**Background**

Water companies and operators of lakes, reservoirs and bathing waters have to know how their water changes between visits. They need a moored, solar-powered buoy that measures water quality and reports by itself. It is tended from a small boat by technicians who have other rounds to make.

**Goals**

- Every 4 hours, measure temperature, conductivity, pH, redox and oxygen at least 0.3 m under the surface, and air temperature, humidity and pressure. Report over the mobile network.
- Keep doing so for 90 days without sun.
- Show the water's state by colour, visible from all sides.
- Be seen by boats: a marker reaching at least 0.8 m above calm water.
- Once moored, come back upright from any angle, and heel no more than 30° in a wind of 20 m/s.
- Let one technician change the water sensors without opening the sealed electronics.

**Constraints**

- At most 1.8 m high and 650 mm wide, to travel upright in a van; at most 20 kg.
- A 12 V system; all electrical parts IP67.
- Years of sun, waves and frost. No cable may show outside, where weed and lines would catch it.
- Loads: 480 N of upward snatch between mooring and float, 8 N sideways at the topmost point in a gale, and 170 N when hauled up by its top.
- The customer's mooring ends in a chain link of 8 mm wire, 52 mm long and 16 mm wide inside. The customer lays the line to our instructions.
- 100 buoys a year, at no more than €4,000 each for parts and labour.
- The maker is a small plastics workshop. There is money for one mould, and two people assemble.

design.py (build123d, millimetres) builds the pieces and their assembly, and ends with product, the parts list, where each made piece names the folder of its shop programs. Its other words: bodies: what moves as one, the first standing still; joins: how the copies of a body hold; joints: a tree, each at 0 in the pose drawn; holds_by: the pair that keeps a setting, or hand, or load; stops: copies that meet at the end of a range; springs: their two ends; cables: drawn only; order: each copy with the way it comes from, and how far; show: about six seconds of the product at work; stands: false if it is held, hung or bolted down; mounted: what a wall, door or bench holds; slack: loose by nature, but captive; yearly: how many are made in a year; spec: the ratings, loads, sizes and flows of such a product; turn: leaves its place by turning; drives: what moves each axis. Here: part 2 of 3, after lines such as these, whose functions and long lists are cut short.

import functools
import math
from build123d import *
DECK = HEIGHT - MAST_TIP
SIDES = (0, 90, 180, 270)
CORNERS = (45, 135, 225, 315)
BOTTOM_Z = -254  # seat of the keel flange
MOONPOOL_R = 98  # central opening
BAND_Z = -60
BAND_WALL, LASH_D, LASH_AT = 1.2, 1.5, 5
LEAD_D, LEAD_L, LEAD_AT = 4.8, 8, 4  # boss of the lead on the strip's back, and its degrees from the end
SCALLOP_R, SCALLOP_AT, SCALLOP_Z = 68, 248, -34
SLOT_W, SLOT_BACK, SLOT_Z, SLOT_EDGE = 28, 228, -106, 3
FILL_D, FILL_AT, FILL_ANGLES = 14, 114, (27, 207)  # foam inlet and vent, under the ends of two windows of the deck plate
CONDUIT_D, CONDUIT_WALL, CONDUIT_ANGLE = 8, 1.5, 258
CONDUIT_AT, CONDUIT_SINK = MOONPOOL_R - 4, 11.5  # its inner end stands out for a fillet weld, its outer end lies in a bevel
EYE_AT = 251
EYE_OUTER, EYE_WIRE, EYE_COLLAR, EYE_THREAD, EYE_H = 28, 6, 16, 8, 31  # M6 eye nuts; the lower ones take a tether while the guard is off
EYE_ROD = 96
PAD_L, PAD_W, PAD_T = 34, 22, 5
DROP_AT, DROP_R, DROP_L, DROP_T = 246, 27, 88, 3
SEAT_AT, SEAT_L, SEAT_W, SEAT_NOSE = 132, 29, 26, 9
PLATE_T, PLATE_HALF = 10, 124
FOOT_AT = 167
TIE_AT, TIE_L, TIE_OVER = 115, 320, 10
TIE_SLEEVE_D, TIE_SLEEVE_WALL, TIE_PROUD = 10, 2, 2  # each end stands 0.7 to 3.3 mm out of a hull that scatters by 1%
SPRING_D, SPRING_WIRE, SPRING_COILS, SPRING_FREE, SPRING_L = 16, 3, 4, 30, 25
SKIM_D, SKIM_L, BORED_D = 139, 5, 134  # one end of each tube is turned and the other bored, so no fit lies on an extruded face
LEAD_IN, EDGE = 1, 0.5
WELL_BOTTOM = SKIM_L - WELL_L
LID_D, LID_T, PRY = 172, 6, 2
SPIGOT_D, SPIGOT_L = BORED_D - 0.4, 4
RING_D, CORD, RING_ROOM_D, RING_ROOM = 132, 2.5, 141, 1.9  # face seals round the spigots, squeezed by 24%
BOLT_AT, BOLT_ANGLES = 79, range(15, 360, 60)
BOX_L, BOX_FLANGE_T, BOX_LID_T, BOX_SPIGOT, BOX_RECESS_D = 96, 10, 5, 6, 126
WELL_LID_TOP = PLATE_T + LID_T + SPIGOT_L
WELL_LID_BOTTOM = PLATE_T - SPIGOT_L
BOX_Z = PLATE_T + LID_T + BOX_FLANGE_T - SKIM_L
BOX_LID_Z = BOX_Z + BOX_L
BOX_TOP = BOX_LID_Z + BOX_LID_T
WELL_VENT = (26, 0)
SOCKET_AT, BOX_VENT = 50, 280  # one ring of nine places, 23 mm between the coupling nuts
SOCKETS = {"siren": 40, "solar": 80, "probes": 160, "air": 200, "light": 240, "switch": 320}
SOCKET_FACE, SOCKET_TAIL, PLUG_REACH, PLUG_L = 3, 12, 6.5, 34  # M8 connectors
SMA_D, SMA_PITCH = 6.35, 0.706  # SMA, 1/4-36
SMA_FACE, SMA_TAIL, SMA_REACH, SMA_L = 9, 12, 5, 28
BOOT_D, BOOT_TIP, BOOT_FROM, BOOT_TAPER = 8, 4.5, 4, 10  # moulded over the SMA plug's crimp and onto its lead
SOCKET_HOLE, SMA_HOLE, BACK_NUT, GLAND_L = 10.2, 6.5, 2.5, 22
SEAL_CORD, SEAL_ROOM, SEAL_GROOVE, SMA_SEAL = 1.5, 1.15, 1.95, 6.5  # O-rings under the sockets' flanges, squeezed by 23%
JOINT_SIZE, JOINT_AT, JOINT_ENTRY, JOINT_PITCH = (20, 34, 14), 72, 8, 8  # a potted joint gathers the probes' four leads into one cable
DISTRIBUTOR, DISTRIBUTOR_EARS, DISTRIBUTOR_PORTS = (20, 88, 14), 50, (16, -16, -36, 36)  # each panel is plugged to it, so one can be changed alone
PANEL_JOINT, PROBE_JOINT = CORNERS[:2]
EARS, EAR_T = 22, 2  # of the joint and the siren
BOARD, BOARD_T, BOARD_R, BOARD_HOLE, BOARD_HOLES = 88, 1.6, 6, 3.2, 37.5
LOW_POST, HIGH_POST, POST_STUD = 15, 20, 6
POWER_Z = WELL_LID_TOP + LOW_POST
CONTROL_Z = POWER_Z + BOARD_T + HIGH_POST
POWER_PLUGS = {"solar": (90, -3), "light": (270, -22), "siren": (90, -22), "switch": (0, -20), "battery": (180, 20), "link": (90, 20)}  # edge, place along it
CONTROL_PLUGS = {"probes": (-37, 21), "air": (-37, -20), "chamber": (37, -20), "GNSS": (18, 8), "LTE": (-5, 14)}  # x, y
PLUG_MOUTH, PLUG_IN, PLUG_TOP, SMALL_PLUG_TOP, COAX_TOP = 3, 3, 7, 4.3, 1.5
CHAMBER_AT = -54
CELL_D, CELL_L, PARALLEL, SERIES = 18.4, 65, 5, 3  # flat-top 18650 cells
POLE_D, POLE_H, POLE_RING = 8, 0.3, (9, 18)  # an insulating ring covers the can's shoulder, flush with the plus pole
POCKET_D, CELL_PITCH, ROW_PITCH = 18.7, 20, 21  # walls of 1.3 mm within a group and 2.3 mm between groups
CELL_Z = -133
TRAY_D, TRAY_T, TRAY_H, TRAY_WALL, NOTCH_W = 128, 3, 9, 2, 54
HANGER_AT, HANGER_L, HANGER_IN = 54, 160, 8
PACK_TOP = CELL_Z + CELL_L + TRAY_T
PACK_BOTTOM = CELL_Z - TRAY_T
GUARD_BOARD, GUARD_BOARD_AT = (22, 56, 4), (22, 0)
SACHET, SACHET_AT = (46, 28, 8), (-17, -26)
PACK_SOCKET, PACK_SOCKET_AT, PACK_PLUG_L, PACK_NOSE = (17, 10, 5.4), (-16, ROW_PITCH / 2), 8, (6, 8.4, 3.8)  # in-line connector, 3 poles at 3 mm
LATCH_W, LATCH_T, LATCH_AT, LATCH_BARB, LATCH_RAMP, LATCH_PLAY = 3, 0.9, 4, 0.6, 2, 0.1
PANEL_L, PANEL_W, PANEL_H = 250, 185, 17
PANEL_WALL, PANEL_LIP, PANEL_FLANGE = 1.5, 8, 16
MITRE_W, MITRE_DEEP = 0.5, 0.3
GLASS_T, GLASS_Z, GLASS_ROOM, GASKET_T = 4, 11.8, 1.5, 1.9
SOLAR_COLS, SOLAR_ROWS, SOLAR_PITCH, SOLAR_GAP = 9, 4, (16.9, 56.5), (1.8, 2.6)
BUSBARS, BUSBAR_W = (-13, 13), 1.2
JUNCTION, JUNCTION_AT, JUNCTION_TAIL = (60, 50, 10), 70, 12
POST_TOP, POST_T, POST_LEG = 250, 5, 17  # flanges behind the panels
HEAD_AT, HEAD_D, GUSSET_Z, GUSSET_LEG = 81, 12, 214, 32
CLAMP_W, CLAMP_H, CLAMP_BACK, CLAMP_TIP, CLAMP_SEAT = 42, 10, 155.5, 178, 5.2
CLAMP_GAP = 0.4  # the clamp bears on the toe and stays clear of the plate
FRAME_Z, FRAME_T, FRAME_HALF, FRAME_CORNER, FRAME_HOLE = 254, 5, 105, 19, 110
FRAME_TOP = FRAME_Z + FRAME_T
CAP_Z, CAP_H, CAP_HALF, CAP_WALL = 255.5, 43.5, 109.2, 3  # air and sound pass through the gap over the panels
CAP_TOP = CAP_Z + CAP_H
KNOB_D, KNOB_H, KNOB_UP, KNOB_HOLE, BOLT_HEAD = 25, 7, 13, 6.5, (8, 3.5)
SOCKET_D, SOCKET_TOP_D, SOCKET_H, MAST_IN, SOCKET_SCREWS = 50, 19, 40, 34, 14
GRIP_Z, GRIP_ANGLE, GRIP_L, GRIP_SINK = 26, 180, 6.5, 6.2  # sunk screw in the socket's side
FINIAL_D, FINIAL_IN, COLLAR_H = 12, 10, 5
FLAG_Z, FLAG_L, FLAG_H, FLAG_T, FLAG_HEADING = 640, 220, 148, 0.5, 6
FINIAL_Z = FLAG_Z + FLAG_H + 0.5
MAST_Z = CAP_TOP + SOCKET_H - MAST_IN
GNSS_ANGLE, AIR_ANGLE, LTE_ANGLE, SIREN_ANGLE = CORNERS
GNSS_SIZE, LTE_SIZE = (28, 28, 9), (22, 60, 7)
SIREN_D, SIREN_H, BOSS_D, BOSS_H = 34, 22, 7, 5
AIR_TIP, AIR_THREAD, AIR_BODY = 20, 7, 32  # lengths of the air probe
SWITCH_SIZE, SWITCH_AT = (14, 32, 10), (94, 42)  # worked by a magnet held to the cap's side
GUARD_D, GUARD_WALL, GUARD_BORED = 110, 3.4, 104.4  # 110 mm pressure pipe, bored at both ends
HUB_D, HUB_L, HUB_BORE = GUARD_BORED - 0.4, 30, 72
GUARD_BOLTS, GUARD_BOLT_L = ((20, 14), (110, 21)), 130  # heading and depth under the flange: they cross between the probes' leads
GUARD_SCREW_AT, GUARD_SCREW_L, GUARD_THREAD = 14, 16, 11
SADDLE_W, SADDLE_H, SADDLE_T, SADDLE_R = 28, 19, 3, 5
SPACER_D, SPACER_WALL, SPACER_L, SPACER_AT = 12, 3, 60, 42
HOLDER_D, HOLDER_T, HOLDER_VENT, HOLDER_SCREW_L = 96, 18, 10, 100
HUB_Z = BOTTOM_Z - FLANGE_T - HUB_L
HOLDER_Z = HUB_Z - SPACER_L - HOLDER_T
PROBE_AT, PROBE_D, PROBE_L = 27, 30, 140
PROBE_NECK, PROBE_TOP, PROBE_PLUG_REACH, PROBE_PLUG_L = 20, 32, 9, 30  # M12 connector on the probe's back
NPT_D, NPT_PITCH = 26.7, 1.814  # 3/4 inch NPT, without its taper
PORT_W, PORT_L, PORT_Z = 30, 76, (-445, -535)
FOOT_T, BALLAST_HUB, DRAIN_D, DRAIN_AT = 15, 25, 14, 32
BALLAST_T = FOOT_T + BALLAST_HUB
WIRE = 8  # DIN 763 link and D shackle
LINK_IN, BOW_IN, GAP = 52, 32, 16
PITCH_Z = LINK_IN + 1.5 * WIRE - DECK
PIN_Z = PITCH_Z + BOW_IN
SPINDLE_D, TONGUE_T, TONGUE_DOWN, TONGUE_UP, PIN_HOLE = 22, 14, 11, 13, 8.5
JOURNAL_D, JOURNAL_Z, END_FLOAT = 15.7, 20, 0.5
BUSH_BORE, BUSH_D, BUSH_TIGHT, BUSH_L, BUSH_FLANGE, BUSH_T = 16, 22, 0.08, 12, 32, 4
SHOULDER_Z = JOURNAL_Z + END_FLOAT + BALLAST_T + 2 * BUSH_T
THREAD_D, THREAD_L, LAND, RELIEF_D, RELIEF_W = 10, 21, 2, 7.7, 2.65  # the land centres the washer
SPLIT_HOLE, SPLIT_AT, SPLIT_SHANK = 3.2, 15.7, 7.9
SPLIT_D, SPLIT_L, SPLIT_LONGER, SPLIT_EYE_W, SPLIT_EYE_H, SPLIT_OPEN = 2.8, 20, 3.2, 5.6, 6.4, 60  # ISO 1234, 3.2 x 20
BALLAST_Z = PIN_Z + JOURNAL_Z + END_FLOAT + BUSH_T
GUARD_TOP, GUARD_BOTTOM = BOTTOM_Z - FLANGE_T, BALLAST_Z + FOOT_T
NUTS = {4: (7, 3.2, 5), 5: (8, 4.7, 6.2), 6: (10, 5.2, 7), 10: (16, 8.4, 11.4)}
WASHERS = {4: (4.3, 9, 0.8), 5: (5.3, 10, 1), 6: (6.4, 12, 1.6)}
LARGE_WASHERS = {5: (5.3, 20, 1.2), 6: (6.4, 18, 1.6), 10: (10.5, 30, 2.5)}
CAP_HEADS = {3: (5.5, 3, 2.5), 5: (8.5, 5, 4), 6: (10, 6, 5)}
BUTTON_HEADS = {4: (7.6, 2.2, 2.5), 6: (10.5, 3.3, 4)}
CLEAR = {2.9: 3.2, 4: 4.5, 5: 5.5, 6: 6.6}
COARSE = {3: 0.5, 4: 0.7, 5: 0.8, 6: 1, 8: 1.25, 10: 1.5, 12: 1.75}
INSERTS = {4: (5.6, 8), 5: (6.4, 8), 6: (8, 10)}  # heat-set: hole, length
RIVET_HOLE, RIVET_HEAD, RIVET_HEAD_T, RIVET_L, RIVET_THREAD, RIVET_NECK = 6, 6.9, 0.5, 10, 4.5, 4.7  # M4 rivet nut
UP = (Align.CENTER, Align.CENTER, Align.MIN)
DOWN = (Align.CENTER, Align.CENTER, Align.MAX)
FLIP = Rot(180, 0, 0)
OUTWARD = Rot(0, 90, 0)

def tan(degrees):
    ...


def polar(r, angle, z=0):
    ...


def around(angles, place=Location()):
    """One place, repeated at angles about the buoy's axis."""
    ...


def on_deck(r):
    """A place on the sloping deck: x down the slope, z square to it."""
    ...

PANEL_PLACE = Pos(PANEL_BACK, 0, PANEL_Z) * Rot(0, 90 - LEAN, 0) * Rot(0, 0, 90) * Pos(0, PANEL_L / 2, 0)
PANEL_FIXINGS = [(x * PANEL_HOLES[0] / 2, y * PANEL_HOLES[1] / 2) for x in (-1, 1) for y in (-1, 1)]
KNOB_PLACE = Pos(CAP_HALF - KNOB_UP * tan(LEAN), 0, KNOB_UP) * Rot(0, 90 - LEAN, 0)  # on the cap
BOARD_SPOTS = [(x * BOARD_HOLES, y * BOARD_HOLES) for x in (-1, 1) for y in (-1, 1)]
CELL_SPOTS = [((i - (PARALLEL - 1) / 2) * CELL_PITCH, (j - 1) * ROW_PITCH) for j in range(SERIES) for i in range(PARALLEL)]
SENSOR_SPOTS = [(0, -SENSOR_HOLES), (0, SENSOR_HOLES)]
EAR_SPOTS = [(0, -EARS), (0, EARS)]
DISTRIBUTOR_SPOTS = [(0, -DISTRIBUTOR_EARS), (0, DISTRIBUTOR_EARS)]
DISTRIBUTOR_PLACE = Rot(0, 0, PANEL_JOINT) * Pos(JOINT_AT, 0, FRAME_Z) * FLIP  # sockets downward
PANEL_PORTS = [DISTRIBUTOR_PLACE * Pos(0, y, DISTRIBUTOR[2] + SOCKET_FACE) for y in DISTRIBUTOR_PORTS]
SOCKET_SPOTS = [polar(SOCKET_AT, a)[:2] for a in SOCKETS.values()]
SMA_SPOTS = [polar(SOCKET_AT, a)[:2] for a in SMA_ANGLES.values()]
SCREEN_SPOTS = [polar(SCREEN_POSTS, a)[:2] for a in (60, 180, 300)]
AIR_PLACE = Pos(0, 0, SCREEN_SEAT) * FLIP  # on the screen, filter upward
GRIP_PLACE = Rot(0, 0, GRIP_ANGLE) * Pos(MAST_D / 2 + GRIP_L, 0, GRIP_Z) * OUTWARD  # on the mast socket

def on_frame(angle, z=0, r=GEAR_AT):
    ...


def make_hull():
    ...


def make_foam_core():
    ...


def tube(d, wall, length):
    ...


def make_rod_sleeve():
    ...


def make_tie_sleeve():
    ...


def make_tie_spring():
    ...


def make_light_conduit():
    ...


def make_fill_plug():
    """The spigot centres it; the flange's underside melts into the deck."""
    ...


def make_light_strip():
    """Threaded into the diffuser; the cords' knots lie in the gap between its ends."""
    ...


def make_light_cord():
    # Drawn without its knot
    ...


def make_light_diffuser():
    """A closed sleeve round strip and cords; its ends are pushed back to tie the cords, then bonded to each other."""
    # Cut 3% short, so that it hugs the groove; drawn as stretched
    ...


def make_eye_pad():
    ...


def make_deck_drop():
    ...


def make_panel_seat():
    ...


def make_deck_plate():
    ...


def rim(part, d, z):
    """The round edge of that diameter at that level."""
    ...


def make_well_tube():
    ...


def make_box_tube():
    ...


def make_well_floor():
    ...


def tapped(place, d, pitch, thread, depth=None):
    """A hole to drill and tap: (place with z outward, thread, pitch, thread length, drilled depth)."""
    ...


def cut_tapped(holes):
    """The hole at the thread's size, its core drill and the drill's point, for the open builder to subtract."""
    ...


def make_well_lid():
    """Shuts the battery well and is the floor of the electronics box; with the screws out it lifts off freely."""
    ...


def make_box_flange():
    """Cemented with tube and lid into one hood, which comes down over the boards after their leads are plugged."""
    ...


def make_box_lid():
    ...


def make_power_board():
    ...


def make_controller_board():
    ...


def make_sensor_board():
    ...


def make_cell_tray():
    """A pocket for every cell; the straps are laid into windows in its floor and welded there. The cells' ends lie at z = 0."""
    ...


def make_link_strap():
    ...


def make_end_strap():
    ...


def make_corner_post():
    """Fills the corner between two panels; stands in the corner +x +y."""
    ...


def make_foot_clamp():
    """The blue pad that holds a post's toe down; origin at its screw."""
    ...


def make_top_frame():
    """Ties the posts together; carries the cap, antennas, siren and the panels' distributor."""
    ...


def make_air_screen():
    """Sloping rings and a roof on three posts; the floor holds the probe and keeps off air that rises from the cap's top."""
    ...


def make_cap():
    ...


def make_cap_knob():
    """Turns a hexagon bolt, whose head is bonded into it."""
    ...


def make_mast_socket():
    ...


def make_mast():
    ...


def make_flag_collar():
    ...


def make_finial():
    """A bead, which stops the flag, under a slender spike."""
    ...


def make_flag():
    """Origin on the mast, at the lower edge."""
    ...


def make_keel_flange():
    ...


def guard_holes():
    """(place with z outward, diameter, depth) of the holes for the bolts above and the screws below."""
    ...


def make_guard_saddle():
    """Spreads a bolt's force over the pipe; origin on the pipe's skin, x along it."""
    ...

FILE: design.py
def make_guard_tube():
    """Butts on the keel flange and on the ballast, which sets the level of its screw holes."""
    length = GUARD_TOP - GUARD_BOTTOM
    pipe = tube(GUARD_D, GUARD_WALL, length)
    with BuildPart() as guard:
        add(pipe)
        with Locations(Pos(0, 0, length), FLIP):
            Hole(GUARD_BORED / 2, HUB_L + 1)
        chamfer(rim(guard, GUARD_BORED, 0) + rim(guard, GUARD_BORED, length), LEAD_IN)
        with BuildSketch(Plane.XZ, Plane.YZ):
            with Locations(*[(0, z - GUARD_BOTTOM) for z in PORT_Z]):
                SlotOverall(PORT_L, PORT_W, rotation=90)
        extrude(amount=GUARD_D, both=True, mode=Mode.SUBTRACT)
        for place, d, depth in guard_holes():
            with Locations(place):
                Hole(d / 2, depth)
    return guard.part


def make_holder_spacer():
    return tube(SPACER_D, SPACER_WALL, SPACER_L)


def holder_threads():
    return [tapped(p, NPT_D, NPT_PITCH, HOLDER_T + 4) for p in around(SIDES, Pos(PROBE_AT, 0, HOLDER_T))]


def make_probe_holder():
    threads = cut_tapped(holder_threads())
    with BuildPart() as holder:
        Cylinder(HOLDER_D / 2, HOLDER_T, align=UP)
        chamfer(holder.edges().filter_by(GeomType.CIRCLE), LEAD_IN)
        Hole(HOLDER_VENT / 2)
        with PolarLocations(SPACER_AT, 4, CORNERS[0]):
            Hole(CLEAR[5] / 2)
        add(threads, mode=Mode.SUBTRACT)
    return holder.part


def ballast_threads():
    return [tapped(p, 6, COARSE[6], GUARD_THREAD) for p in around(SIDES, Pos(HUB_D / 2, 0, FOOT_T + GUARD_SCREW_AT) * OUTWARD)]


def make_ballast():
    """2.5 kg at the foot of the keel; houses the swivel."""
    threads = cut_tapped(ballast_threads())
    with BuildPart() as ballast:
        Cylinder(GUARD_D / 2, FOOT_T, align=UP)
        Cylinder(HUB_D / 2, BALLAST_T, align=UP)
        Hole(BUSH_D / 2)
        chamfer(rim(ballast, GUARD_D, 0) + rim(ballast, HUB_D, BALLAST_T), LEAD_IN)
        chamfer(rim(ballast, BUSH_D, 0) + rim(ballast, BUSH_D, BALLAST_T), EDGE)
        with PolarLocations(DRAIN_AT, 4, CORNERS[0]):
            Hole(DRAIN_D / 2)
        chamfer(rim(ballast, DRAIN_D, 0) + rim(ballast, DRAIN_D, BALLAST_T), EDGE)
        add(threads, mode=Mode.SUBTRACT)
    return ballast.part


def make_swivel_bush():
    """Its flange takes the mooring's pull at 1.7 MPa, backed by steel."""
    with BuildPart() as bush:
        Cylinder(BUSH_FLANGE / 2, BUSH_T, align=UP)
        Cylinder((BUSH_D + BUSH_TIGHT) / 2, BUSH_L, align=DOWN)
        Hole(BUSH_BORE / 2)
        chamfer(rim(bush, BUSH_D + BUSH_TIGHT, -BUSH_L), EDGE)
    return bush.part


def spindle_holes():
    return [(Pos(0, -TONGUE_T / 2, 0) * Rot(90, 0, 0), PIN_HOLE, TONGUE_T + 2),
            (Pos(THREAD_D / 2, 0, SHOULDER_Z + SPLIT_AT) * OUTWARD, SPLIT_HOLE, THREAD_D + 2)]


def make_swivel_spindle():
    """Origin in the hole for the shackle's pin."""
    top, relief = SHOULDER_Z + THREAD_L, SHOULDER_Z + LAND
    with BuildPart() as spindle:
        with BuildSketch(Plane.XZ):
            Polygon((0, -TONGUE_DOWN), (SPINDLE_D / 2 - LEAD_IN, -TONGUE_DOWN), (SPINDLE_D / 2, LEAD_IN - TONGUE_DOWN), (SPINDLE_D / 2, JOURNAL_Z),
                    (JOURNAL_D / 2, JOURNAL_Z), (JOURNAL_D / 2, SHOULDER_Z - EDGE), (JOURNAL_D / 2 - EDGE, SHOULDER_Z), (THREAD_D / 2, SHOULDER_Z),
                    (THREAD_D / 2, relief), (RELIEF_D / 2, relief), (RELIEF_D / 2, relief + RELIEF_W), (THREAD_D / 2, relief + RELIEF_W),
                    (THREAD_D / 2, top - LEAD_IN), (THREAD_D / 2 - LEAD_IN, top), (0, top), align=None)
        revolve(axis=Axis.Z)
        with Locations(*[(0, side * (TONGUE_T + SPINDLE_D) / 2, TONGUE_UP) for side in (-1, 1)]):
            Box(SPINDLE_D, SPINDLE_D, 2 * SPINDLE_D, align=DOWN, mode=Mode.SUBTRACT)
        for place, d, depth in spindle_holes():
            with Locations(place):
                Hole(d / 2, depth)
    return spindle.part


# ---------------------------------------------------------------- bought parts


def turned(*steps, bore=0):
    """A round part from (diameter, from z, to z) steps."""
    with BuildPart(mode=Mode.PRIVATE) as part:
        for d, low, high in steps:
            with Locations((0, 0, low)):
                Cylinder(d / 2, high - low, align=UP)
        if bore:
            Hole(bore / 2)
    return part.part


def hexagon(flats, low, high):
    with BuildPart(mode=Mode.PRIVATE) as part:
        with BuildSketch(Plane.XY.offset(low)):
            RegularPolygon(flats / 2, 6, major_radius=False)
        extrude(amount=high - low)
    return part.part


def fitting(adds, cuts=()):
    with BuildPart() as part:
        add(list(adds))
        if cuts:
            add(list(cuts), mode=Mode.SUBTRACT)
    return part.part


def block(size, corner):
    with BuildPart() as part:
        with BuildSketch():
            RectangleRounded(size[0], size[1], corner)
        extrude(amount=size[2])
        fillet(part.edges().group_by(Axis.Z)[-1], 1)
    return part.part


def make_cap_screw(d, length):
    head, high, key = CAP_HEADS[d]
    return fitting([turned((d, -length, 0), (head, 0, high))], [hexagon(key, high / 2, high)])


def make_knob_screw():
    return fitting([turned((5, -10, 0)), hexagon(BOLT_HEAD[0], 0, BOLT_HEAD[1])])


def make_button_screw(d, length):
    head, high, key = BUTTON_HEADS[d]
    socket = hexagon(key, 1, high)
    with BuildPart() as screw:
        Cylinder(head / 2, high, align=UP)
        fillet(screw.edges().sort_by(Axis.Z)[-1], 0.85 * high)
        Cylinder(d / 2, length, align=DOWN)
        add(socket, mode=Mode.SUBTRACT)
    return screw.part


def make_tapping_screw(length):
    return turned((2.9, -length, 0), (5.5, 0, 2.4))


def make_rod(d, length):
    return turned((d, -length, 0))


def make_lock_nut(d):
    flats, high, total = NUTS[d]
    return fitting([hexagon(flats, 0, high), turned((0.94 * flats, high, total))], [turned((d, 0, total))])


def make_plain_nut(d):
    flats, high, _ = NUTS[d]
    return fitting([hexagon(flats, 0, high)], [turned((d, 0, high))])


def make_washer(bore, outside, thick):
    return turned((outside, 0, thick), bore=bore)


def make_insert(d):
    hole, length = INSERTS[d]
    return turned((hole, -length, 0), bore=d)


def make_rivet_nut():
    # Drawn without the collar that its neck folds into
    return fitting([turned((RIVET_HOLE, -RIVET_L, 0), (RIVET_HEAD, 0, RIVET_HEAD_T), bore=4)], [turned((RIVET_NECK, RIVET_THREAD - RIVET_L, RIVET_HEAD_T))])


def make_split_pin():
    """Half-round wire; the eye is tapped home and the legs are opened hard against the spindle."""
    gap, turn = 0.01 * SPLIT_D, math.radians(SPLIT_OPEN)
    r, h = (SPLIT_EYE_W - SPLIT_D) / 2 + gap, SPLIT_EYE_H - SPLIT_EYE_W / 2
    foot_r = (h * h + gap * gap - r * r) / (2 * (r - gap))
    x, z = (foot_r + gap) * r / (foot_r + r), foot_r * h / (foot_r + r)
    with BuildPart() as pin:
        for side, length in ((1, SPLIT_L + SPLIT_LONGER), (-1, SPLIT_L)):
            with BuildSketch() as section:
                Circle(SPLIT_D / 2)
                with Locations((side * (gap - SPLIT_D), 0)):
                    Rectangle(2 * SPLIT_D, 2 * SPLIT_D, mode=Mode.SUBTRACT)
            with BuildLine(Plane.XZ) as leg:
                shank = Line((side * gap, 0), (side * gap, -SPLIT_SHANK))
                bend = TangentArc(shank @ 1, (side * (gap + SPLIT_D * (1 - math.cos(turn))), -SPLIT_SHANK - SPLIT_D * math.sin(turn)), tangent=(0, -1))
                Line(bend @ 1, bend @ 1 + (bend % 1) * (length - SPLIT_SHANK - SPLIT_D * turn))
            sweep(section.sketch, path=leg.line)
        with BuildLine(Plane.XZ) as loop:
            foot = TangentArc((-gap, 0), (-x, z), tangent=(0, 1))
            head = TangentArc((-x, z), (x, z), tangent=foot % 1)
            TangentArc((x, z), (gap, 0), tangent=head % 1)
        sweep(section.sketch, path=loop.line)
    return pin.part


def make_standoff(length):
    return fitting([hexagon(5.5, 0, length), turned((3, -POST_STUD, 0))], [turned((3, length - 8, length))])


def make_o_ring(d, cord):
    with BuildPart() as ring:
        Torus((d + cord) / 2, cord / 2)
    return ring.part


def make_cell():
    return turned((CELL_D, 0, CELL_L - POLE_H), (POLE_D, CELL_L - POLE_H, CELL_L))


def make_insulating_ring():
    return make_washer(*POLE_RING, POLE_H)


def make_battery_socket():
    """The live half, with shrouded contacts; its mouth is at x = 0."""
    high = PACK_SOCKET[2]
    with BuildPart() as socket:
        Box(*PACK_SOCKET, align=(Align.MIN, Align.CENTER, Align.MIN))
        with Locations((0, 0, high / 2)):
            Box(*[size + LATCH_PLAY for size in PACK_NOSE], align=(Align.MIN, Align.CENTER, Align.CENTER), mode=Mode.SUBTRACT)
        with BuildSketch(Plane.XZ):
            Polygon((LATCH_AT - LATCH_RAMP, high), (LATCH_AT, high), (LATCH_AT, high + LATCH_BARB), align=None)
        extrude(amount=LATCH_W / 2, both=True)
    return socket.part


def make_battery_plug():
    _, wide, high = PACK_SOCKET
    hook, low = LATCH_AT + LATCH_PLAY, high + LATCH_PLAY
    arm = low + LATCH_BARB
    with BuildPart() as plug:
        Box(PACK_PLUG_L, wide, high, align=(Align.MAX, Align.CENTER, Align.MIN))
        with Locations((0, 0, high / 2)):
            Box(*PACK_NOSE, align=(Align.MIN, Align.CENTER, Align.CENTER))
        chamfer(plug.edges().group_by(Axis.X)[-1], EDGE)
        with BuildSketch(Plane.XZ):  # the latch
            Polygon((-PACK_PLUG_L, high), (LATCH_RAMP - PACK_PLUG_L, high), (LATCH_RAMP - PACK_PLUG_L, arm), (hook, arm), (hook, low),
                    (hook + LATCH_RAMP, arm), (hook + LATCH_RAMP, arm + LATCH_T), (-PACK_PLUG_L, arm + LATCH_T), align=None)
        extrude(amount=LATCH_W / 2, both=True)
    return plug.part


def make_eye_nut():
    with BuildPart() as part:
        Cylinder(EYE_COLLAR / 2, 3, align=UP)
        with Locations((0, 0, 3)):
            Cone(EYE_COLLAR / 2 - 0.5, 4.5, EYE_THREAD - 3, align=UP)
        with Locations(Location((0, 0, EYE_H - EYE_OUTER / 2), (90, 0, 0))):
            Torus((EYE_OUTER - EYE_WIRE) / 2, EYE_WIRE / 2 - 0.2)
        Cylinder(3, EYE_THREAD + 3, align=UP, mode=Mode.SUBTRACT)
    return part.part


def make_mooring_link():
    """Origin in the middle of its upper bar."""
    r, straight = (GAP + WIRE) / 2, LINK_IN - GAP
    with BuildPart() as link:
        with BuildLine(Plane.XZ):
            ThreePointArc((r, -r), (0, 0), (-r, -r))
            Line((-r, -r), (-r, -r - straight))
            ThreePointArc((-r, -r - straight), (0, -2 * r - straight), (r, -r - straight))
            Line((r, -r - straight), (r, -r))
        with BuildSketch(Plane.XY.offset(-r)):
            with Locations((r, 0)):
                Circle(WIRE / 2)
        sweep()
    return link.part


def make_shackle_bow():
    """Origin in the middle of its pin."""
    r, wire = (GAP + WIRE) / 2, WIRE - 0.2
    straight = BOW_IN + WIRE - r
    with BuildPart() as bow:
        with BuildLine(Plane.YZ):
            Line((r, 0), (r, -straight))
            ThreePointArc((r, -straight), (0, -straight - r), (-r, -straight))
            Line((-r, -straight), (-r, 0))
        with BuildSketch():
            with Locations((0, r)):
                Circle(wire / 2)
        sweep()
        with Locations(*[Location((0, side * r, 0), (90, 0, 0)) for side in (-1, 1)]):
            Cylinder(WIRE, WIRE)
        with Locations(Rot(90, 0, 0)):
            Hole(WIRE / 2)
    return bow.part


def make_shackle_pin():
    half = GAP / 2 + WIRE
    with BuildPart() as pin:
        Cylinder(WIRE / 2, 2 * half)
        with Locations((0, 0, half)):
            Cylinder(6, 3, align=UP)
            Box(11, 4, 14, align=UP)
        with Locations(Location((0, 0, half + 9), (90, 0, 0))):
            Hole(2)  # for the seizing wire
    return pin.part


def make_panel_frame():
    inner = (PANEL_W - 2 * PANEL_WALL, PANEL_L - 2 * PANEL_WALL)
    with BuildPart() as frame:
        Box(PANEL_W, PANEL_L, PANEL_H, align=UP)
        Box(PANEL_W - 2 * PANEL_FLANGE, PANEL_L - 2 * PANEL_FLANGE, PANEL_H, align=UP, mode=Mode.SUBTRACT)
        with Locations((0, 0, PANEL_WALL)):
            Box(PANEL_W - 2 * PANEL_LIP, PANEL_L - 2 * PANEL_LIP, PANEL_H, align=UP, mode=Mode.SUBTRACT)
            Box(*inner, GLASS_Z - 2 * PANEL_WALL, align=UP, mode=Mode.SUBTRACT)
        with Locations((0, 0, GLASS_Z)):
            Box(*inner, GLASS_T, align=UP, mode=Mode.SUBTRACT)
        with Locations(*PANEL_FIXINGS):
            Hole(RIVET_HOLE / 2, 2 * PANEL_WALL)
        with Locations(*[Pos(x * PANEL_W / 2, y * PANEL_L / 2, PANEL_H) * Rot(0, 0, 45 * x * y) for x in (-1, 1) for y in (-1, 1)]):  # mitres
            Box(4 * PANEL_LIP, MITRE_W, MITRE_DEEP, align=DOWN, mode=Mode.SUBTRACT)
    return frame.part


def make_panel_glass():
    with BuildPart() as glass:
        with Locations((0, 0, GLASS_Z)):
            Box(PANEL_W - 2 * (PANEL_WALL + GLASS_ROOM), PANEL_L - 2 * (PANEL_WALL + GLASS_ROOM), GLASS_T, align=UP)
    return glass.part


def make_panel_gasket():
    with BuildPart() as gasket:
        with BuildSketch(Plane.XY.offset(GLASS_Z)):
            Rectangle(PANEL_W - 2 * PANEL_WALL, PANEL_L - 2 * PANEL_WALL)
            Rectangle(PANEL_W - 2 * (PANEL_WALL + GASKET_T), PANEL_L - 2 * (PANEL_WALL + GASKET_T), mode=Mode.SUBTRACT)
        extrude(amount=GLASS_T)
    return gasket.part


def make_panel_cells():
    with BuildPart() as cells:
        with BuildSketch(Plane.XY.offset(GLASS_Z + GLASS_T)):
            with GridLocations(*SOLAR_PITCH, SOLAR_COLS, SOLAR_ROWS):
                Rectangle(SOLAR_PITCH[0] - SOLAR_GAP[0], SOLAR_PITCH[1] - SOLAR_GAP[1])
            with GridLocations(1, SOLAR_PITCH[1], 1, SOLAR_ROWS):
                with Locations(*[(0, y) for y in BUSBARS]):
                    Rectangle(PANEL_W, BUSBAR_W, mode=Mode.SUBTRACT)
        extrude(amount=0.3)
    return cells.part


def make_panel_junction_box():
    with BuildPart() as box:
        with Locations((0, JUNCTION_AT, GLASS_Z)):
            Box(*JUNCTION, align=DOWN)
        fillet(box.edges().filter_by(Axis.Z), 3)
        with Locations(Location((0, JUNCTION_AT - JUNCTION[1] / 2, GLASS_Z - JUNCTION[2] / 2), (90, 0, 0))):
            Cylinder(4.5, JUNCTION_TAIL, align=UP)
    return box.part


def seal_groove(d):
    return turned((d + 2 * SEAL_GROOVE, 0, SEAL_ROOM), bore=d)


def make_panel_socket():
    return fitting([turned((10, -SOCKET_TAIL, 0)), hexagon(15, 0, SOCKET_FACE)], [turned((8, SOCKET_FACE - 7, SOCKET_FACE)), seal_groove(10)])


def make_cable_plug():
    return turned((8, -PLUG_REACH, 0), (11, 0, 9), (10, 9, PLUG_L - 10), (7, PLUG_L - 10, PLUG_L))


def make_antenna_socket():
    return fitting([turned((SMA_D, -SMA_TAIL, SMA_FACE)), hexagon(11, 0, 2)], [seal_groove(SMA_D)])


def make_antenna_plug():
    """A gasket in its nut seals on the socket's face, and the boot seals crimp and braid."""
    nut = fitting([hexagon(8, -SMA_REACH, 3), turned((5, 3, BOOT_FROM))], [turned((SMA_D, -SMA_REACH, 0))])
    with BuildPart() as plug:
        add(nut)
        with BuildSketch(Plane.XZ):
            Polygon((0, BOOT_FROM), (BOOT_D / 2, BOOT_FROM), (BOOT_D / 2, SMA_L - BOOT_TAPER), (BOOT_TIP / 2, SMA_L), (0, SMA_L), align=None)
        revolve(axis=Axis.Z)
    return plug.part


def make_back_nut(d, flats):
    return fitting([hexagon(flats, -BACK_NUT, 0)], [turned((d, -BACK_NUT, 0))])


def make_vent():
    return fitting([turned((12, -8, 0), (15, 3, 7)), hexagon(17, 0, 3)], [turned((5, -8, 4))])


def make_gland():
    return fitting([turned((12, -8, 7), (16.7, 7, GLAND_L)), hexagon(15, 0, 3.5)], [turned((5, -8, GLAND_L))])


def ears(spots=EAR_SPOTS):
    with BuildSketch(mode=Mode.PRIVATE) as plan:
        SlotCenterToCenter(math.dist(*spots), 9, rotation=90)
        with Locations(*spots):
            Circle(CLEAR[2.9] / 2, mode=Mode.SUBTRACT)
    return plan.sketch


def make_siren():
    foot = ears()
    with BuildPart() as siren:
        Cylinder(SIREN_D / 2, SIREN_H, align=UP)
        fillet(siren.edges().sort_by(Axis.Z)[-1], 2)
        extrude(foot, amount=EAR_T)
        with Locations((0, 0, SIREN_H)):
            Hole(4, 6)
    return siren.part


def make_cable_joint():
    body, foot = block(JOINT_SIZE, 2), ears()
    with BuildPart() as joint:
        add(body)
        extrude(foot, amount=EAR_T)
    return joint.part


def make_solar_distributor():
    """Four M8 sockets; its cable leaves between them."""
    body, foot = block(DISTRIBUTOR, 2), ears(DISTRIBUTOR_SPOTS)
    with BuildPart() as distributor:
        add(body)
        extrude(foot, amount=EAR_T)
        with Locations(*[(0, y, DISTRIBUTOR[2] + SOCKET_FACE) for y in DISTRIBUTOR_PORTS]):
            Cylinder(5.5, SOCKET_FACE, align=DOWN)
            Hole(4, 7)
    return distributor.part


def make_air_probe():
    """Its sintered filter points down from z = 0."""
    return fitting([turned((8.5, -AIR_TIP, -AIR_THREAD), (10, -AIR_THREAD, 0), (12, 0, AIR_BODY)), hexagon(14, 0, 4)])


def make_probe_plug():
    return fitting([turned((15, -PROBE_PLUG_REACH, 4), (14, 4, PROBE_PLUG_L - 8), (9, PROBE_PLUG_L - 8, PROBE_PLUG_L))], [turned((12, -PROBE_PLUG_REACH, 0))])

def probe(tip):
    """A sealed probe, hanging from z = 0 by its rear thread; tip is its sensing end."""
    return fitting([turned((PROBE_D, -PROBE_L, 0), (NPT_D, 0, PROBE_NECK), (12, PROBE_NECK, PROBE_TOP)), Pos(0, 0, -PROBE_L) * tip])


def caged(electrode, length):
    """An electrode in a castellated guard."""
    with BuildPart(mode=Mode.PRIVATE) as tip:
        Cylinder(12, 22, align=DOWN)
        with Locations((0, 0, -4)):
            Cylinder(9.5, 18, align=DOWN, mode=Mode.SUBTRACT)
            Box(PROBE_D, 8, 18, align=DOWN, mode=Mode.SUBTRACT)
            Box(8, PROBE_D, 18, align=DOWN, mode=Mode.SUBTRACT)
            Cylinder(electrode / 2, length, align=DOWN)
        fillet(tip.edges().filter_by(GeomType.CIRCLE).filter_by_position(Axis.Z, -4.1 - length, -3.9 - length), 0.4 * electrode)
    return tip.part


def make_ph_probe():
    return probe(caged(9, 14))


def make_redox_probe():
    return probe(caged(3, 12))


def make_conductivity_probe():
    with BuildPart(mode=Mode.PRIVATE) as tip:
        Cylinder(12, 30, align=DOWN)
        with Locations((0, 0, -8)):
            Box(PROBE_D, 8, 22, align=DOWN, mode=Mode.SUBTRACT)
    return probe(tip.part)


def make_oxygen_probe():
    return probe(fitting([turned((26, -4, 0), (PROBE_D, -24, -4))], [turned((16, -24, -23))]))


# ---------------------------------------------------------------- assembly

if __name__ == "__main__":
    deck = Pos(0, 0, DECK)

    def at(z, x=0, y=0):
        return Pos(x, y, DECK + z)

    def ring(angles, r, z, turn=Location()):
        return around(angles, Pos(r, 0, DECK + z) * turn)

    panels = around(SIDES, deck * PANEL_PLACE)
    knobs = around(SIDES, at(CAP_Z) * KNOB_PLACE)
    heads = around(SIDES, at(FRAME_Z, HEAD_AT, HEAD_AT))
    screen, siren = deck * on_frame(AIR_ANGLE, CAP_TOP), deck * on_frame(SIREN_ANGLE, FRAME_TOP + BOSS_H)
    probe_joint, distributor = deck * on_frame(PROBE_JOINT, BOTTOM_Z, JOINT_AT), deck * DISTRIBUTOR_PLACE
    chamber = at(WELL_LID_BOTTOM, CHAMBER_AT) * FLIP
    hangers = [(0, -HANGER_AT), (0, HANGER_AT)]
    pack_ends = [*[at(PACK_TOP, *p) for p in hangers], *[at(PACK_BOTTOM, *p) * FLIP for p in hangers]]
    hanger_roots = [at(WELL_LID_BOTTOM, *p) * FLIP for p in hangers]
    spring_seats = ring(CORNERS, TIE_AT, PLATE_T)
    tie_ends = [*ring(CORNERS, TIE_AT, PLATE_T + LARGE_WASHERS[5][2] + SPRING_L), *ring(CORNERS, TIE_AT, GUARD_TOP, FLIP)]
    bolt_seats = ring(BOLT_ANGLES, BOLT_AT, PLATE_T + LID_T + BOX_FLANGE_T)
    holder_seats = ring(CORNERS, SPACER_AT, HOLDER_Z, FLIP)
    probes = ring(SIDES, PROBE_AT, HOLDER_Z)
    saddles = [at(GUARD_BOTTOM) * place for place, _, _ in guard_holes()]
    guard_seats = [p * Pos(0, 0, SADDLE_T + LARGE_WASHERS[6][2]) for p in saddles]
    cell_places = [at(CELL_Z, x, y) if y else at(CELL_Z + CELL_L, x, y) * FLIP for x, y in CELL_SPOTS]
    ports = {name: at(BOX_TOP, *p) for name, p in zip(SOCKETS, SOCKET_SPOTS)}
    mated = Pos(0, 0, SOCKET_FACE)

    eye_pad, eye_nut, cell, tray = make_eye_pad(), make_eye_nut(), make_cell(), make_cell_tray()
    sleeve, fill_plug, drop, seat, post, clamp = make_rod_sleeve(), make_fill_plug(), make_deck_drop(), make_panel_seat(), make_corner_post(), make_foot_clamp()
    tie_sleeve, spring, spacer, bush, probe_plug = make_tie_sleeve(), make_tie_spring(), make_holder_spacer(), make_swivel_bush(), make_probe_plug()
    frame, gasket, glass, cells, junction = make_panel_frame(), make_panel_gasket(), make_panel_glass(), make_panel_cells(), make_panel_junction_box()
    link_strap, end_strap, o_ring, vent, knob = make_link_strap(), make_end_strap(), make_o_ring(SPIGOT_D, CORD), make_vent(), make_cap_knob()
    socket, plug, sma_socket, sma_plug = make_panel_socket(), make_cable_plug(), make_antenna_socket(), make_antenna_plug()
    low_post, high_post, rivet_nut, jam_nut = make_standoff(LOW_POST), make_standoff(HIGH_POST), make_rivet_nut(), make_plain_nut(4)
    nut, insert = {d: make_lock_nut(d) for d in NUTS}, {d: make_insert(d) for d in INSERTS}
    light_cord, cell_ring, saddle, guard_bolt = make_light_cord(), make_insulating_ring(), make_guard_saddle(), make_cap_screw(6, GUARD_BOLT_L)
    washer, large_washer = [{d: make_washer(*sizes) for d, sizes in table.items()} for table in (WASHERS, LARGE_WASHERS)]
    eye_rod, tie_rod, hanger = make_rod(6, EYE_ROD), make_rod(5, TIE_L), make_rod(4, HANGER_L)
    screw, long_screw = make_tapping_screw(9.5), make_tapping_screw(13)
    socket_nut, sma_nut, socket_seal, sma_seal = make_back_nut(10, 13), make_back_nut(SMA_D, 8), make_o_ring(10, SEAL_CORD), make_o_ring(SMA_SEAL, SEAL_CORD)
    board_screw, box_screw, holder_screw, knob_screw = make_cap_screw(3, 6), make_cap_screw(5, 25), make_cap_screw(5, HOLDER_SCREW_L), make_knob_screw()
    panel_screw, guard_screw, foot_screw, frame_screw = make_button_screw(4, 14), make_cap_screw(6, GUARD_SCREW_L), make_button_screw(6, 16), make_button_screw(4, 10)

    assembly = Compound(children=[
        deck * make_hull(),  # Hull-1
        deck * make_foam_core(),  # Foam core-1
        *[p * sleeve for p in ring(CORNERS, EYE_AT, SLOT_Z)],  # Rod sleeve
        *[p * tie_sleeve for p in ring(CORNERS, TIE_AT, BOTTOM_Z - TIE_PROUD)],  # Tie sleeve
        *[p * make_light_conduit() for p in ring([CONDUIT_ANGLE], CONDUIT_AT, BAND_Z, OUTWARD)],  # Light conduit
        *[p * fill_plug for p in ring(FILL_ANGLES, FILL_AT, 0)],  # Fill plug
        at(BAND_Z) * Rot(0, 0, CONDUIT_ANGLE + LEAD_AT) * FLIP * make_light_strip(),  # Light strip-1
        at(BAND_Z) * make_light_diffuser(),  # Light diffuser-1
        *[at(BAND_Z + z) * light_cord for z in (-LASH_AT, LASH_AT)],  # Light cord
        *[p * eye_pad for p in ring(CORNERS, EYE_AT, SCALLOP_Z, Rot(0, 0, 90)) + ring(CORNERS, EYE_AT, SLOT_Z, FLIP)],  # Eye pad
        *[p * eye_nut for p in ring(CORNERS, EYE_AT, SCALLOP_Z + PAD_T) + ring(CORNERS, EYE_AT, SLOT_Z - PAD_T, FLIP)],  # Eye nut
        *[p * eye_rod for p in ring(CORNERS, EYE_AT, (SCALLOP_Z + SLOT_Z + EYE_ROD) / 2)],  # Eye rod
        *[p * drop for p in around(SIDES, deck * on_deck(DROP_AT))],  # Deck drop
        *[p * seat for p in around(SIDES, deck * on_deck(SEAT_AT))],  # Panel seat
        deck * make_deck_plate(),  # Deck plate-1
        *[p * insert[6] for p in ring(CORNERS, FOOT_AT, PLATE_T)],  # Foot insert
        *[p * insert[5] for p in ring(BOLT_ANGLES, BOLT_AT, PLATE_T)],  # Box insert
        at(SKIM_L) * FLIP * make_well_tube(),  # Well tube-1
        at(WELL_BOTTOM) * make_well_floor(),  # Well floor-1
        *[p * tie_rod for p in ring(CORNERS, TIE_AT, GUARD_TOP - TIE_OVER + TIE_L)],  # Tie rod
        *[p * large_washer[5] for p in tie_ends + spring_seats],  # Tie washer
        *[p * Pos(0, 0, LARGE_WASHERS[5][2]) * spring for p in spring_seats],  # Tie spring
        *[p * Pos(0, 0, LARGE_WASHERS[5][2]) * nut[5] for p in tie_ends],  # Tie nut
        at(BOTTOM_Z) * make_keel_flange(),  # Keel flange-1
        probe_joint * make_cable_joint(),  # Cable joint-1
        distributor * make_solar_distributor(),  # Solar distributor-1
        *[p * Pos(x, y, EAR_T) * screw for p, spots in ((probe_joint, EAR_SPOTS), (distributor, DISTRIBUTOR_SPOTS)) for x, y in spots],  # Joint screw
        *[p * spacer for p in ring(CORNERS, SPACER_AT, HUB_Z - SPACER_L)],  # Holder spacer
        at(HOLDER_Z) * make_probe_holder(),  # Probe holder-1
        *[p * washer[5] for p in holder_seats],  # Holder washer
        *[p * Pos(0, 0, WASHERS[5][2]) * holder_screw for p in holder_seats],  # Holder screw
        probes[0] * make_conductivity_probe(),  # Conductivity probe-1
        probes[1] * make_ph_probe(),  # Acidity probe-1
        probes[2] * make_redox_probe(),  # Redox probe-1
        probes[3] * make_oxygen_probe(),  # Oxygen probe-1
        *[p * Pos(0, 0, PROBE_TOP) * probe_plug for p in probes],  # Probe plug
        at(GUARD_BOTTOM) * make_guard_tube(),  # Guard tube-1
        *[p * saddle for p in saddles],  # Guard saddle
        *[p * Pos(0, 0, SADDLE_T) * large_washer[6] for p in saddles],  # Guard washer
        *[p * guard_bolt for p in guard_seats[:2]],  # Guard bolt
        *[p * nut[6] for p in guard_seats[2:4]],  # Guard nut
        *[p * guard_screw for p in guard_seats[4:]],  # Guard screw
        at(BALLAST_Z) * make_ballast(),  # Ballast-1
        *[p * bush for p in (at(BALLAST_Z + BALLAST_T), at(BALLAST_Z) * FLIP)],  # Swivel bush
        at(PIN_Z) * make_swivel_spindle(),  # Swivel spindle-1
        at(PIN_Z + SHOULDER_Z) * large_washer[10],  # Swivel washer-1
        at(PIN_Z + SHOULDER_Z + LARGE_WASHERS[10][2]) * nut[10],  # Swivel nut-1
        at(PIN_Z + SHOULDER_Z + SPLIT_AT, SPLIT_SHANK / 2) * OUTWARD * Rot(0, 0, 90) * make_split_pin(),  # Split pin-1
        at(PIN_Z) * make_shackle_bow(),  # Shackle bow-1
        at(PIN_Z) * Rot(90, 0, 0) * make_shackle_pin(),  # Shackle pin-1
        at(PITCH_Z) * make_mooring_link(),  # Mooring link-1
        at(PLATE_T) * make_well_lid(),  # Well lid-1
        *[at(z) * o_ring for z in (PLATE_T - RING_ROOM / 2, PLATE_T + LID_T + RING_ROOM / 2)],  # O-ring
        at(WELL_LID_BOTTOM) * FLIP * make_gland(),  # Battery gland-1
        at(WELL_LID_TOP, *WELL_VENT) * vent,  # Vent-1
        at(0) * Pos(polar(SOCKET_AT, BOX_VENT, BOX_TOP)) * vent,  # Vent-2
        *[at(WELL_LID_BOTTOM + HANGER_IN, *p) * hanger for p in hangers],  # Battery hanger
        *[p * washer[4] for p in pack_ends + hanger_roots],  # Battery washer
        *[p * Pos(0, 0, WASHERS[4][2]) * jam_nut for p in hanger_roots],  # Hanger nut
        *[p * Pos(0, 0, WASHERS[4][2]) * nut[4] for p in pack_ends],  # Battery nut
        at(PACK_BOTTOM + TRAY_T) * tray,  # Cell tray-1
        at(PACK_TOP - TRAY_T) * FLIP * tray,  # Cell tray-2
        *[p * cell for p in cell_places],  # Cell
        *[p * Pos(0, 0, CELL_L - POLE_H) * cell_ring for p in cell_places],  # Insulating ring
        at(CELL_Z, 0, ROW_PITCH / 2) * FLIP * link_strap,  # Link strap-1
        at(CELL_Z + CELL_L, 0, -ROW_PITCH / 2) * link_strap,  # Link strap-2
        at(CELL_Z, 0, -ROW_PITCH) * FLIP * end_strap,  # End strap-1
        at(CELL_Z + CELL_L, 0, ROW_PITCH) * end_strap,  # End strap-2
        at(PACK_TOP, *GUARD_BOARD_AT) * block(GUARD_BOARD, 2),  # Protection board-1
        at(PACK_TOP, *PACK_SOCKET_AT) * make_battery_socket(),  # Battery socket-1
        at(PACK_TOP, *PACK_SOCKET_AT) * make_battery_plug(),  # Battery plug-1
        at(PACK_TOP, *SACHET_AT) * block(SACHET, 4),  # Desiccant-1
        *[at(WELL_LID_TOP, *p) * low_post for p in BOARD_SPOTS],  # Short standoff
        *[chamber * Pos(x, y, 0) * low_post for x, y in SENSOR_SPOTS],  # Short standoff
        at(POWER_Z) * make_power_board(),  # Power board-1
        *[at(POWER_Z + BOARD_T, *p) * high_post for p in BOARD_SPOTS],  # Long standoff
        at(CONTROL_Z) * make_controller_board(),  # Controller board-1
        chamber * Pos(0, 0, LOW_POST) * Rot(0, 0, 180) * make_sensor_board(),  # Sensor board-1
        *[at(CONTROL_Z + BOARD_T, *p) * board_screw for p in BOARD_SPOTS],  # Board screw
        *[chamber * Pos(x, y, LOW_POST + BOARD_T) * board_screw for x, y in SENSOR_SPOTS],  # Board screw
        at(PLATE_T + LID_T) * make_box_flange(),  # Box flange-1
        at(BOX_Z) * make_box_tube(),  # Box tube-1
        at(BOX_LID_Z) * make_box_lid(),  # Box lid-1
        *[p * washer[5] for p in bolt_seats],  # Box washer
        *[p * Pos(0, 0, WASHERS[5][2]) * box_screw for p in bolt_seats],  # Box screw
        ports["solar"] * socket,  # Solar socket-1
        ports["solar"] * mated * plug,  # Solar plug-1
        *[deck * p * plug for p in PANEL_PORTS],  # Solar plug
        *[ports[name] * socket for name in ("probes", "air")],  # Bus socket
        *[ports[name] * mated * plug for name in ("probes", "air")],  # Bus plug
        ports["light"] * socket,  # Light socket-1
        ports["light"] * mated * plug,  # Light plug-1
        ports["siren"] * socket,  # Siren socket-1
        ports["siren"] * mated * plug,  # Siren plug-1
        ports["switch"] * socket,  # Switch socket-1
        ports["switch"] * mated * plug,  # Switch plug-1
        *[at(BOX_TOP + SEAL_ROOM / 2, *p) * socket_seal for p in SOCKET_SPOTS],  # Socket seal
        *[at(BOX_LID_Z, *p) * socket_nut for p in SOCKET_SPOTS],  # Socket nut
        *[at(BOX_TOP, *p) * sma_socket for p in SMA_SPOTS],  # Antenna socket
        *[at(BOX_TOP + SEAL_ROOM / 2, *p) * sma_seal for p in SMA_SPOTS],  # Antenna seal
        *[at(BOX_LID_Z, *p) * sma_nut for p in SMA_SPOTS],  # Antenna nut
        *[at(BOX_TOP + SMA_FACE, *p) * sma_plug for p in SMA_SPOTS],  # Antenna plug
        *[p * post for p in around(SIDES, deck)],  # Corner post
        *[p * insert[4] for p in heads],  # Post insert
        *[p * frame for p in panels],  # Panel frame
        *[p * gasket for p in panels],  # Panel gasket
        *[p * glass for p in panels],  # Panel glass
        *[p * cells for p in panels],  # Panel cells
        *[p * junction for p in panels],  # Panel junction box
        *[p * Pos(x, y, 0) * FLIP * rivet_nut for p in panels for x, y in PANEL_FIXINGS],  # Panel nut
        *[p * Pos(x, y, -POST_T) * FLIP * panel_screw for p in panels for x, y in PANEL_FIXINGS],  # Panel screw
        *[p * clamp for p in ring(CORNERS, FOOT_AT, PLATE_T + CLAMP_GAP)],  # Foot clamp
        *[p * washer[6] for p in ring(CORNERS, FOOT_AT, PLATE_T + CLAMP_GAP + CLAMP_SEAT)],  # Foot washer
        *[p * foot_screw for p in ring(CORNERS, FOOT_AT, PLATE_T + CLAMP_GAP + CLAMP_SEAT + WASHERS[6][2])],  # Foot screw
        at(FRAME_Z) * make_top_frame(),  # Top frame-1
        *[p * Pos(0, 0, FRAME_T) * frame_screw for p in heads],  # Frame screw
        *[p * Pos(0, 0, -CAP_WALL) * insert[5] for p in knobs],  # Lug insert
        deck * on_frame(GNSS_ANGLE, FRAME_TOP) * block(GNSS_SIZE, 4),  # Satellite antenna-1
        deck * on_frame(LTE_ANGLE, FRAME_TOP) * block(LTE_SIZE, 4),  # Cellular antenna-1
        at(FRAME_TOP, *SWITCH_AT) * block(SWITCH_SIZE, 3),  # Main switch-1
        siren * make_siren(),  # Siren-1
        *[siren * Pos(x, y, EAR_T) * screw for x, y in EAR_SPOTS],  # Siren screw
        screen * make_air_screen(),  # Air screen-1
        screen * AIR_PLACE * make_air_probe(),  # Air probe-1
        *[screen * Pos(x, y, -CAP_WALL) * FLIP * long_screw for x, y in SCREEN_SPOTS],  # Screen screw
        at(CAP_Z) * make_cap(),  # Cap-1
        *[p * knob_screw for p in knobs],  # Knob screw
        *[p * knob for p in knobs],  # Cap knob
        at(CAP_TOP) * make_mast_socket(),  # Mast socket-1
        *[p * long_screw for p in ring(CORNERS, SOCKET_SCREWS, CAP_TOP - 2 * CAP_WALL, FLIP)],  # Socket screw
        at(MAST_Z) * make_mast(),  # Mast-1
        at(CAP_TOP) * GRIP_PLACE * make_tapping_screw(GRIP_L),  # Mast screw-1
        at(FLAG_Z - COLLAR_H) * make_flag_collar(),  # Flag collar-1
        at(FLAG_Z) * Rot(0, 0, FLAG_HEADING) * make_flag(),  # Flag-1
        at(FINIAL_Z) * make_finial(),  # Finial-1
    ])


# ---------------------------------------------------------------- product


def copies(name, count, first=1):
    return [f"{name}-{k}" for k in range(first, first + count)]


def made(name, material, finish, **more):
    return {name: {"folder": name.lower().replace(" ", "_"), "material": material, "finish": finish, **more}}


def bought(name, what, material=None, finish=None, grams=None, *threads):
    more = {"material": material, "finish": finish, "grams": grams, "threads": list(threads)}
    return {name: {"bought": what, **{k: v for k, v in more.items() if v}}}


def stainless(name, standard):
    return bought(name, standard, "stainless steel 316", "stainless steel")


def heat_set(name, d, grams):
    hole, length = INSERTS[d]
    return bought(name, f"knurled brass heat-set insert with M{d} thread, {length} long, for a hole of {hole}", "brass", "brass", grams, thread(False, d, COARSE[d], -length, 0))


def connector(name, coding):
    """A socket on the box's lid and its plug, which fits no socket of another circuit."""
    return {**bought(f"{name} socket", f"circular connector M8 {coding}, panel, screw-in, 30 V, IP67", "brass, nickel plated", "nickel", 7,
                     thread(True, 10, 0.75, -SOCKET_TAIL, 0), thread(False, 8, 1, SOCKET_FACE - 7, SOCKET_FACE)),
            **bought(f"{name} plug", f"circular cable plug M8 {coding}, straight, metal shell, field-wireable, 30 V, IP67", "brass, nickel plated", "nickel", 10,
                     thread(True, 8, 1, -PLUG_REACH, 0))}


def thread(male, d, pitch, low, high):
    return {"male": male, "d": d, "pitch": pitch, "from": [0, 0, low], "to": [0, 0, high]}


def planned(holes):
    return [{"male": False, "d": d, "pitch": pitch, "from": list(place.position), "to": list((place * Pos(0, 0, -length)).position)}
            for place, d, pitch, length, _ in holes]


def way(place):
    return [round(v, 4) for v in Plane(place).z_dir]


def put(names, towards=(0, 0, 1), travel=30):
    return {"put": [names] if isinstance(names, str) else list(names), "from": list(towards), "travel": travel}


def group(name, steps, towards=(0, 0, 1), travel=30):
    return [{"group": name, "steps": steps}, put("@" + name, towards, travel)]


def on_saddle(k, fastener, travel=30):
    """Saddle, washer and fastener at one of the guard's holes."""
    outward = way(guard_holes()[k - 1][0])
    return [put(f"Guard saddle-{k}", outward), put(f"Guard washer-{k}", outward), put(fastener, outward, travel)]


def cable(d, corners, finish="black rubber", body="buoy"):
    """A cable along straight legs, each corner rounded as widely as its legs allow; z counts from the deck."""
    p = [Vector(*corner) + Vector(0, 0, DECK) for corner in corners]
    ways = [(b - a).normalized() for a, b in zip(p, p[1:])]
    halves = [0, *[tan(a.get_angle(b) / 2) for a, b in zip(ways, ways[1:])], 0]
    room = [(b - a).length / max(u + v, 1e-6) for a, b, u, v in zip(p, p[1:], halves, halves[1:])]
    stations = [(p[0], ways[0])]
    for k in range(1, len(ways)):
        reach = halves[k] * min(room[k - 1], room[k], WIDEST_BEND)
        stations += [(p[k] - ways[k - 1] * reach, ways[k - 1]), (p[k] + ways[k] * reach, ways[k])]
    stations.append((p[-1], ways[-1]))
    kept = [s for s, following in zip(stations, stations[1:]) if (following[0] - s[0]).length > 0.2] + stations[-1:]
    return {"d": d, "finish": finish, "through": [[body, [round(v, 2) for v in q], [round(v, 3) for v in w]] for q, w in kept]}


def wires(d, points, angle, *colours):
    """Single cores side by side, square to the heading at which they enter their plug."""
    side = Vector(polar(d + 0.05, angle + 90))
    return [cable(d, [Vector(*p) + side * (k - (len(colours) - 1) / 2) for p in points], f"{colour} plastic") for k, colour in enumerate(colours)]


def arch(start, socket):
    """From a run up the side of the box, over, and down into a plug."""
    return [polar(RISER, start, OVER_PLUGS), polar(SOCKET_AT, socket, OVER_PLUGS), polar(SOCKET_AT, socket, PLUG_END)]


def coil(start, end, r, high, low):
    """A service loop: most of a turn round the axis or more, from one angle down to another."""
    turn = (end - start - 200) % 360 + 200
    count = round(turn / 45)
    return [polar(r, start + turn * k / count, high + (low - high) * k / count) for k in range(count + 1)]


def local(place, *points):
    return [(place * Pos(p)).position for p in points]


def edge_plug(name, z=POWER_Z, out=0, up=0):
    edge, along = POWER_PLUGS[name]
    return (Rot(0, 0, edge) * Pos(BOARD / 2 + out, along, z + BOARD_T + PLUG_MOUTH + up)).position


def into_power(name):
    """Down past the controller board and into a plug at the power board's edge."""
    return [edge_plug(name, out=12, up=OVER_BOARDS - edge_plug(name).Z), edge_plug(name, out=12), edge_plug(name, out=-PLUG_IN)]


def into_control(name, top=PLUG_TOP):
    return [(*CONTROL_PLUGS[name], z) for z in (OVER_BOARDS, CONTROL_Z + BOARD_T + top)]


def in_hood(d, socket, r, ending):
    """From a socket's tail to its board, with a loop that lets the hood be held clear while the boards are plugged."""
    tail, end = BOX_TOP - SOCKET_TAIL, math.degrees(math.atan2(Vector(ending[0]).Y, Vector(ending[0]).X))
    return cable(d, [*[polar(SOCKET_AT, socket, z) for z in (tail, tail - 13)], *coil(socket + 45, end - 45, r, tail - 15, OVER_BOARDS + 2), *ending], "grey plastic")


def in_tower(d, start, angle, r, socket, end):
    """On from a unit's lead to its plug, with a loop that lets the tower be held clear while the plugs are tightened."""
    top = FRAME_Z - 40
    return cable(d, [*start, (*start[-1][:2], top), *coil(angle + 50, socket - 45, r, top - 2, OVER_PLUGS + 10), *[polar(SOCKET_AT, socket, z) for z in (OVER_PLUGS + 8, end)]])


def off_frame(angle, r, z):
    """From a unit on the top frame to a point over the frame's opening."""
    edge = min(r - 1, FRAME_HOLE / 2 + 2)
    return [polar(x, angle, FRAME_TOP + z) for x in (r, edge, edge - 15)]


def into_joint(place, entry):
    return local(place, *[(-JOINT_SIZE[0] / 2 - x, entry * JOINT_PITCH, JOINT_ENTRY) for x in (20, 0)])


def probe_lead(side, entry):
    """From a probe's plug up through the hub and into the joint."""
    rise = [polar(PROBE_AT, side, z) for z in (HOLDER_Z + PROBE_TOP + PROBE_PLUG_L, BOTTOM_Z + JOINT_ENTRY)]
    return cable(5, [*rise, *into_joint(on_frame(PROBE_JOINT, BOTTOM_Z, JOINT_AT), entry)])


def panel_lead(side, port):
    """From a junction box round a drip loop, clear of the box's plugs, and up into its own plug."""
    end, turn = (port * Pos(0, 0, PLUG_L)).position, (PANEL_JOINT - side + 180) % 360 - 180
    far = abs(turn) > 90
    tail = local(Rot(0, 0, side) * PANEL_TAIL, (0, 0, 0), (0, -18 if far else -30, 0))
    low = tail[1].Z
    return cable(4, [*tail, *([polar(RISER, side + math.copysign(55, turn), low)] if far else []), (end.X, end.Y, low), end])


def pack_lead(x, up=0):
    """A point in line with the battery's connector, x from its mouth."""
    return PACK_SOCKET_AT[0] + x, PACK_SOCKET_AT[1], PACK_TOP + PACK_SOCKET[2] / 2 + up


PLUG_END = BOX_TOP + SOCKET_FACE + PLUG_L
SMA_END = BOX_TOP + SMA_FACE + SMA_L
OVER_PLUGS, OVER_BOARDS, WIDEST_BEND = PLUG_END + 20, CONTROL_Z + 24, 50
RISER, PROBE_RISER = MOONPOOL_R - 6, 170  # cables rise at this radius, through the deck plate's windows
PANEL_TAIL = PANEL_PLACE * Pos(0, JUNCTION_AT - JUNCTION[1] / 2 - JUNCTION_TAIL, GLASS_Z - JUNCTION[2] / 2)
GUARD_PAD = (GUARD_BOARD_AT[0] + GUARD_BOARD[0] / 2, PACK_TOP + GUARD_BOARD[2] / 2)
UNDER_POWER, UNDER_GLAND = WELL_LID_TOP + 9, WELL_LID_BOTTOM - GLAND_L - 12
BLUE, WHITE = "#1e9bd7 plastic", "white plastic"
BUS_COLOURS = ("red", "black", "yellow", "blue")
PANEL = "solar module of 36 upright cells, 18 V 5 W, white frame 250 x 185 x 17, potted junction box and lead, IP67"
SHACKLE = "D shackle 8 mm with screw pin, stainless A4, 600 kg"
PROBE_THREADS = thread(True, NPT_D, NPT_PITCH, 0, PROBE_NECK), thread(True, 12, 1, PROBE_NECK, PROBE_TOP)
PROBES = ["Conductivity probe-1", "Acidity probe-1", "Redox probe-1", "Oxygen probe-1"]
RADIAL = {a: [round(v, 4) for v in polar(1, a)] for a in (*SIDES, *CORNERS, CONDUIT_ANGLE)}
BELOW = (0, 0, -1)

# Supply rails
#   Solar: four panels, 18 V and 0.28 A each, by B-coded plugs and the distributor to a blocking diode each and the charger (12.3 V, 1 A).
#   Battery: 3S5P, 10.8 V, 184 Wh, through protection board, in-line connector, gland, 3 A slow fuse and the soft-starting high-side switch Q9.
#   The magnetic main switch (3-pin plug) pulls the gate of Q9, with 0.3 mA at most.
#   Each branch that leaves the box has a resettable fuse, so a wet lead stops neither logging nor radio:
#     Light strip: 0.35 A a colour, dead between flashes (high-side switch Q7), low-side switches Q1 to Q3, D-coded plug, cable through the conduit.
#     Siren: 0.15 A, low-side switch Q4, 6-pin plug.
#     Four water probes, by the cable joint, and the air probe: 0.2 A in all, high-side switch Q5, link cable, RS-485, two like 4-pin plugs, each with a TVS array.
#     The three probes with wet electrodes are isolated from supply and bus, so no current passes between them through the water.
#   3.8 V, 2 A, from the step-down converter, by the link cable and a plane of its own: the modem (0.6 A in bursts) and the 3.3 V regulator.
#   3.3 V, 0.5 A, from that regulator, never leaves the housing: processor, watchdog, memory, bus driver, accelerometer, and the chamber sensor on I2C.
#   Measuring every 4 hours, with the light flashing 0.5% of the time, the buoy takes 61 mW: 106 days on the 156 Wh that 12.3 V stores.
CABLES = [
    *[panel_lead(side, port) for side, port in zip(SIDES, PANEL_PORTS)],
    *[probe_lead(side, entry) for side, entry in zip(SIDES, (-0.5, -1.5, 1.5, 0.5))],
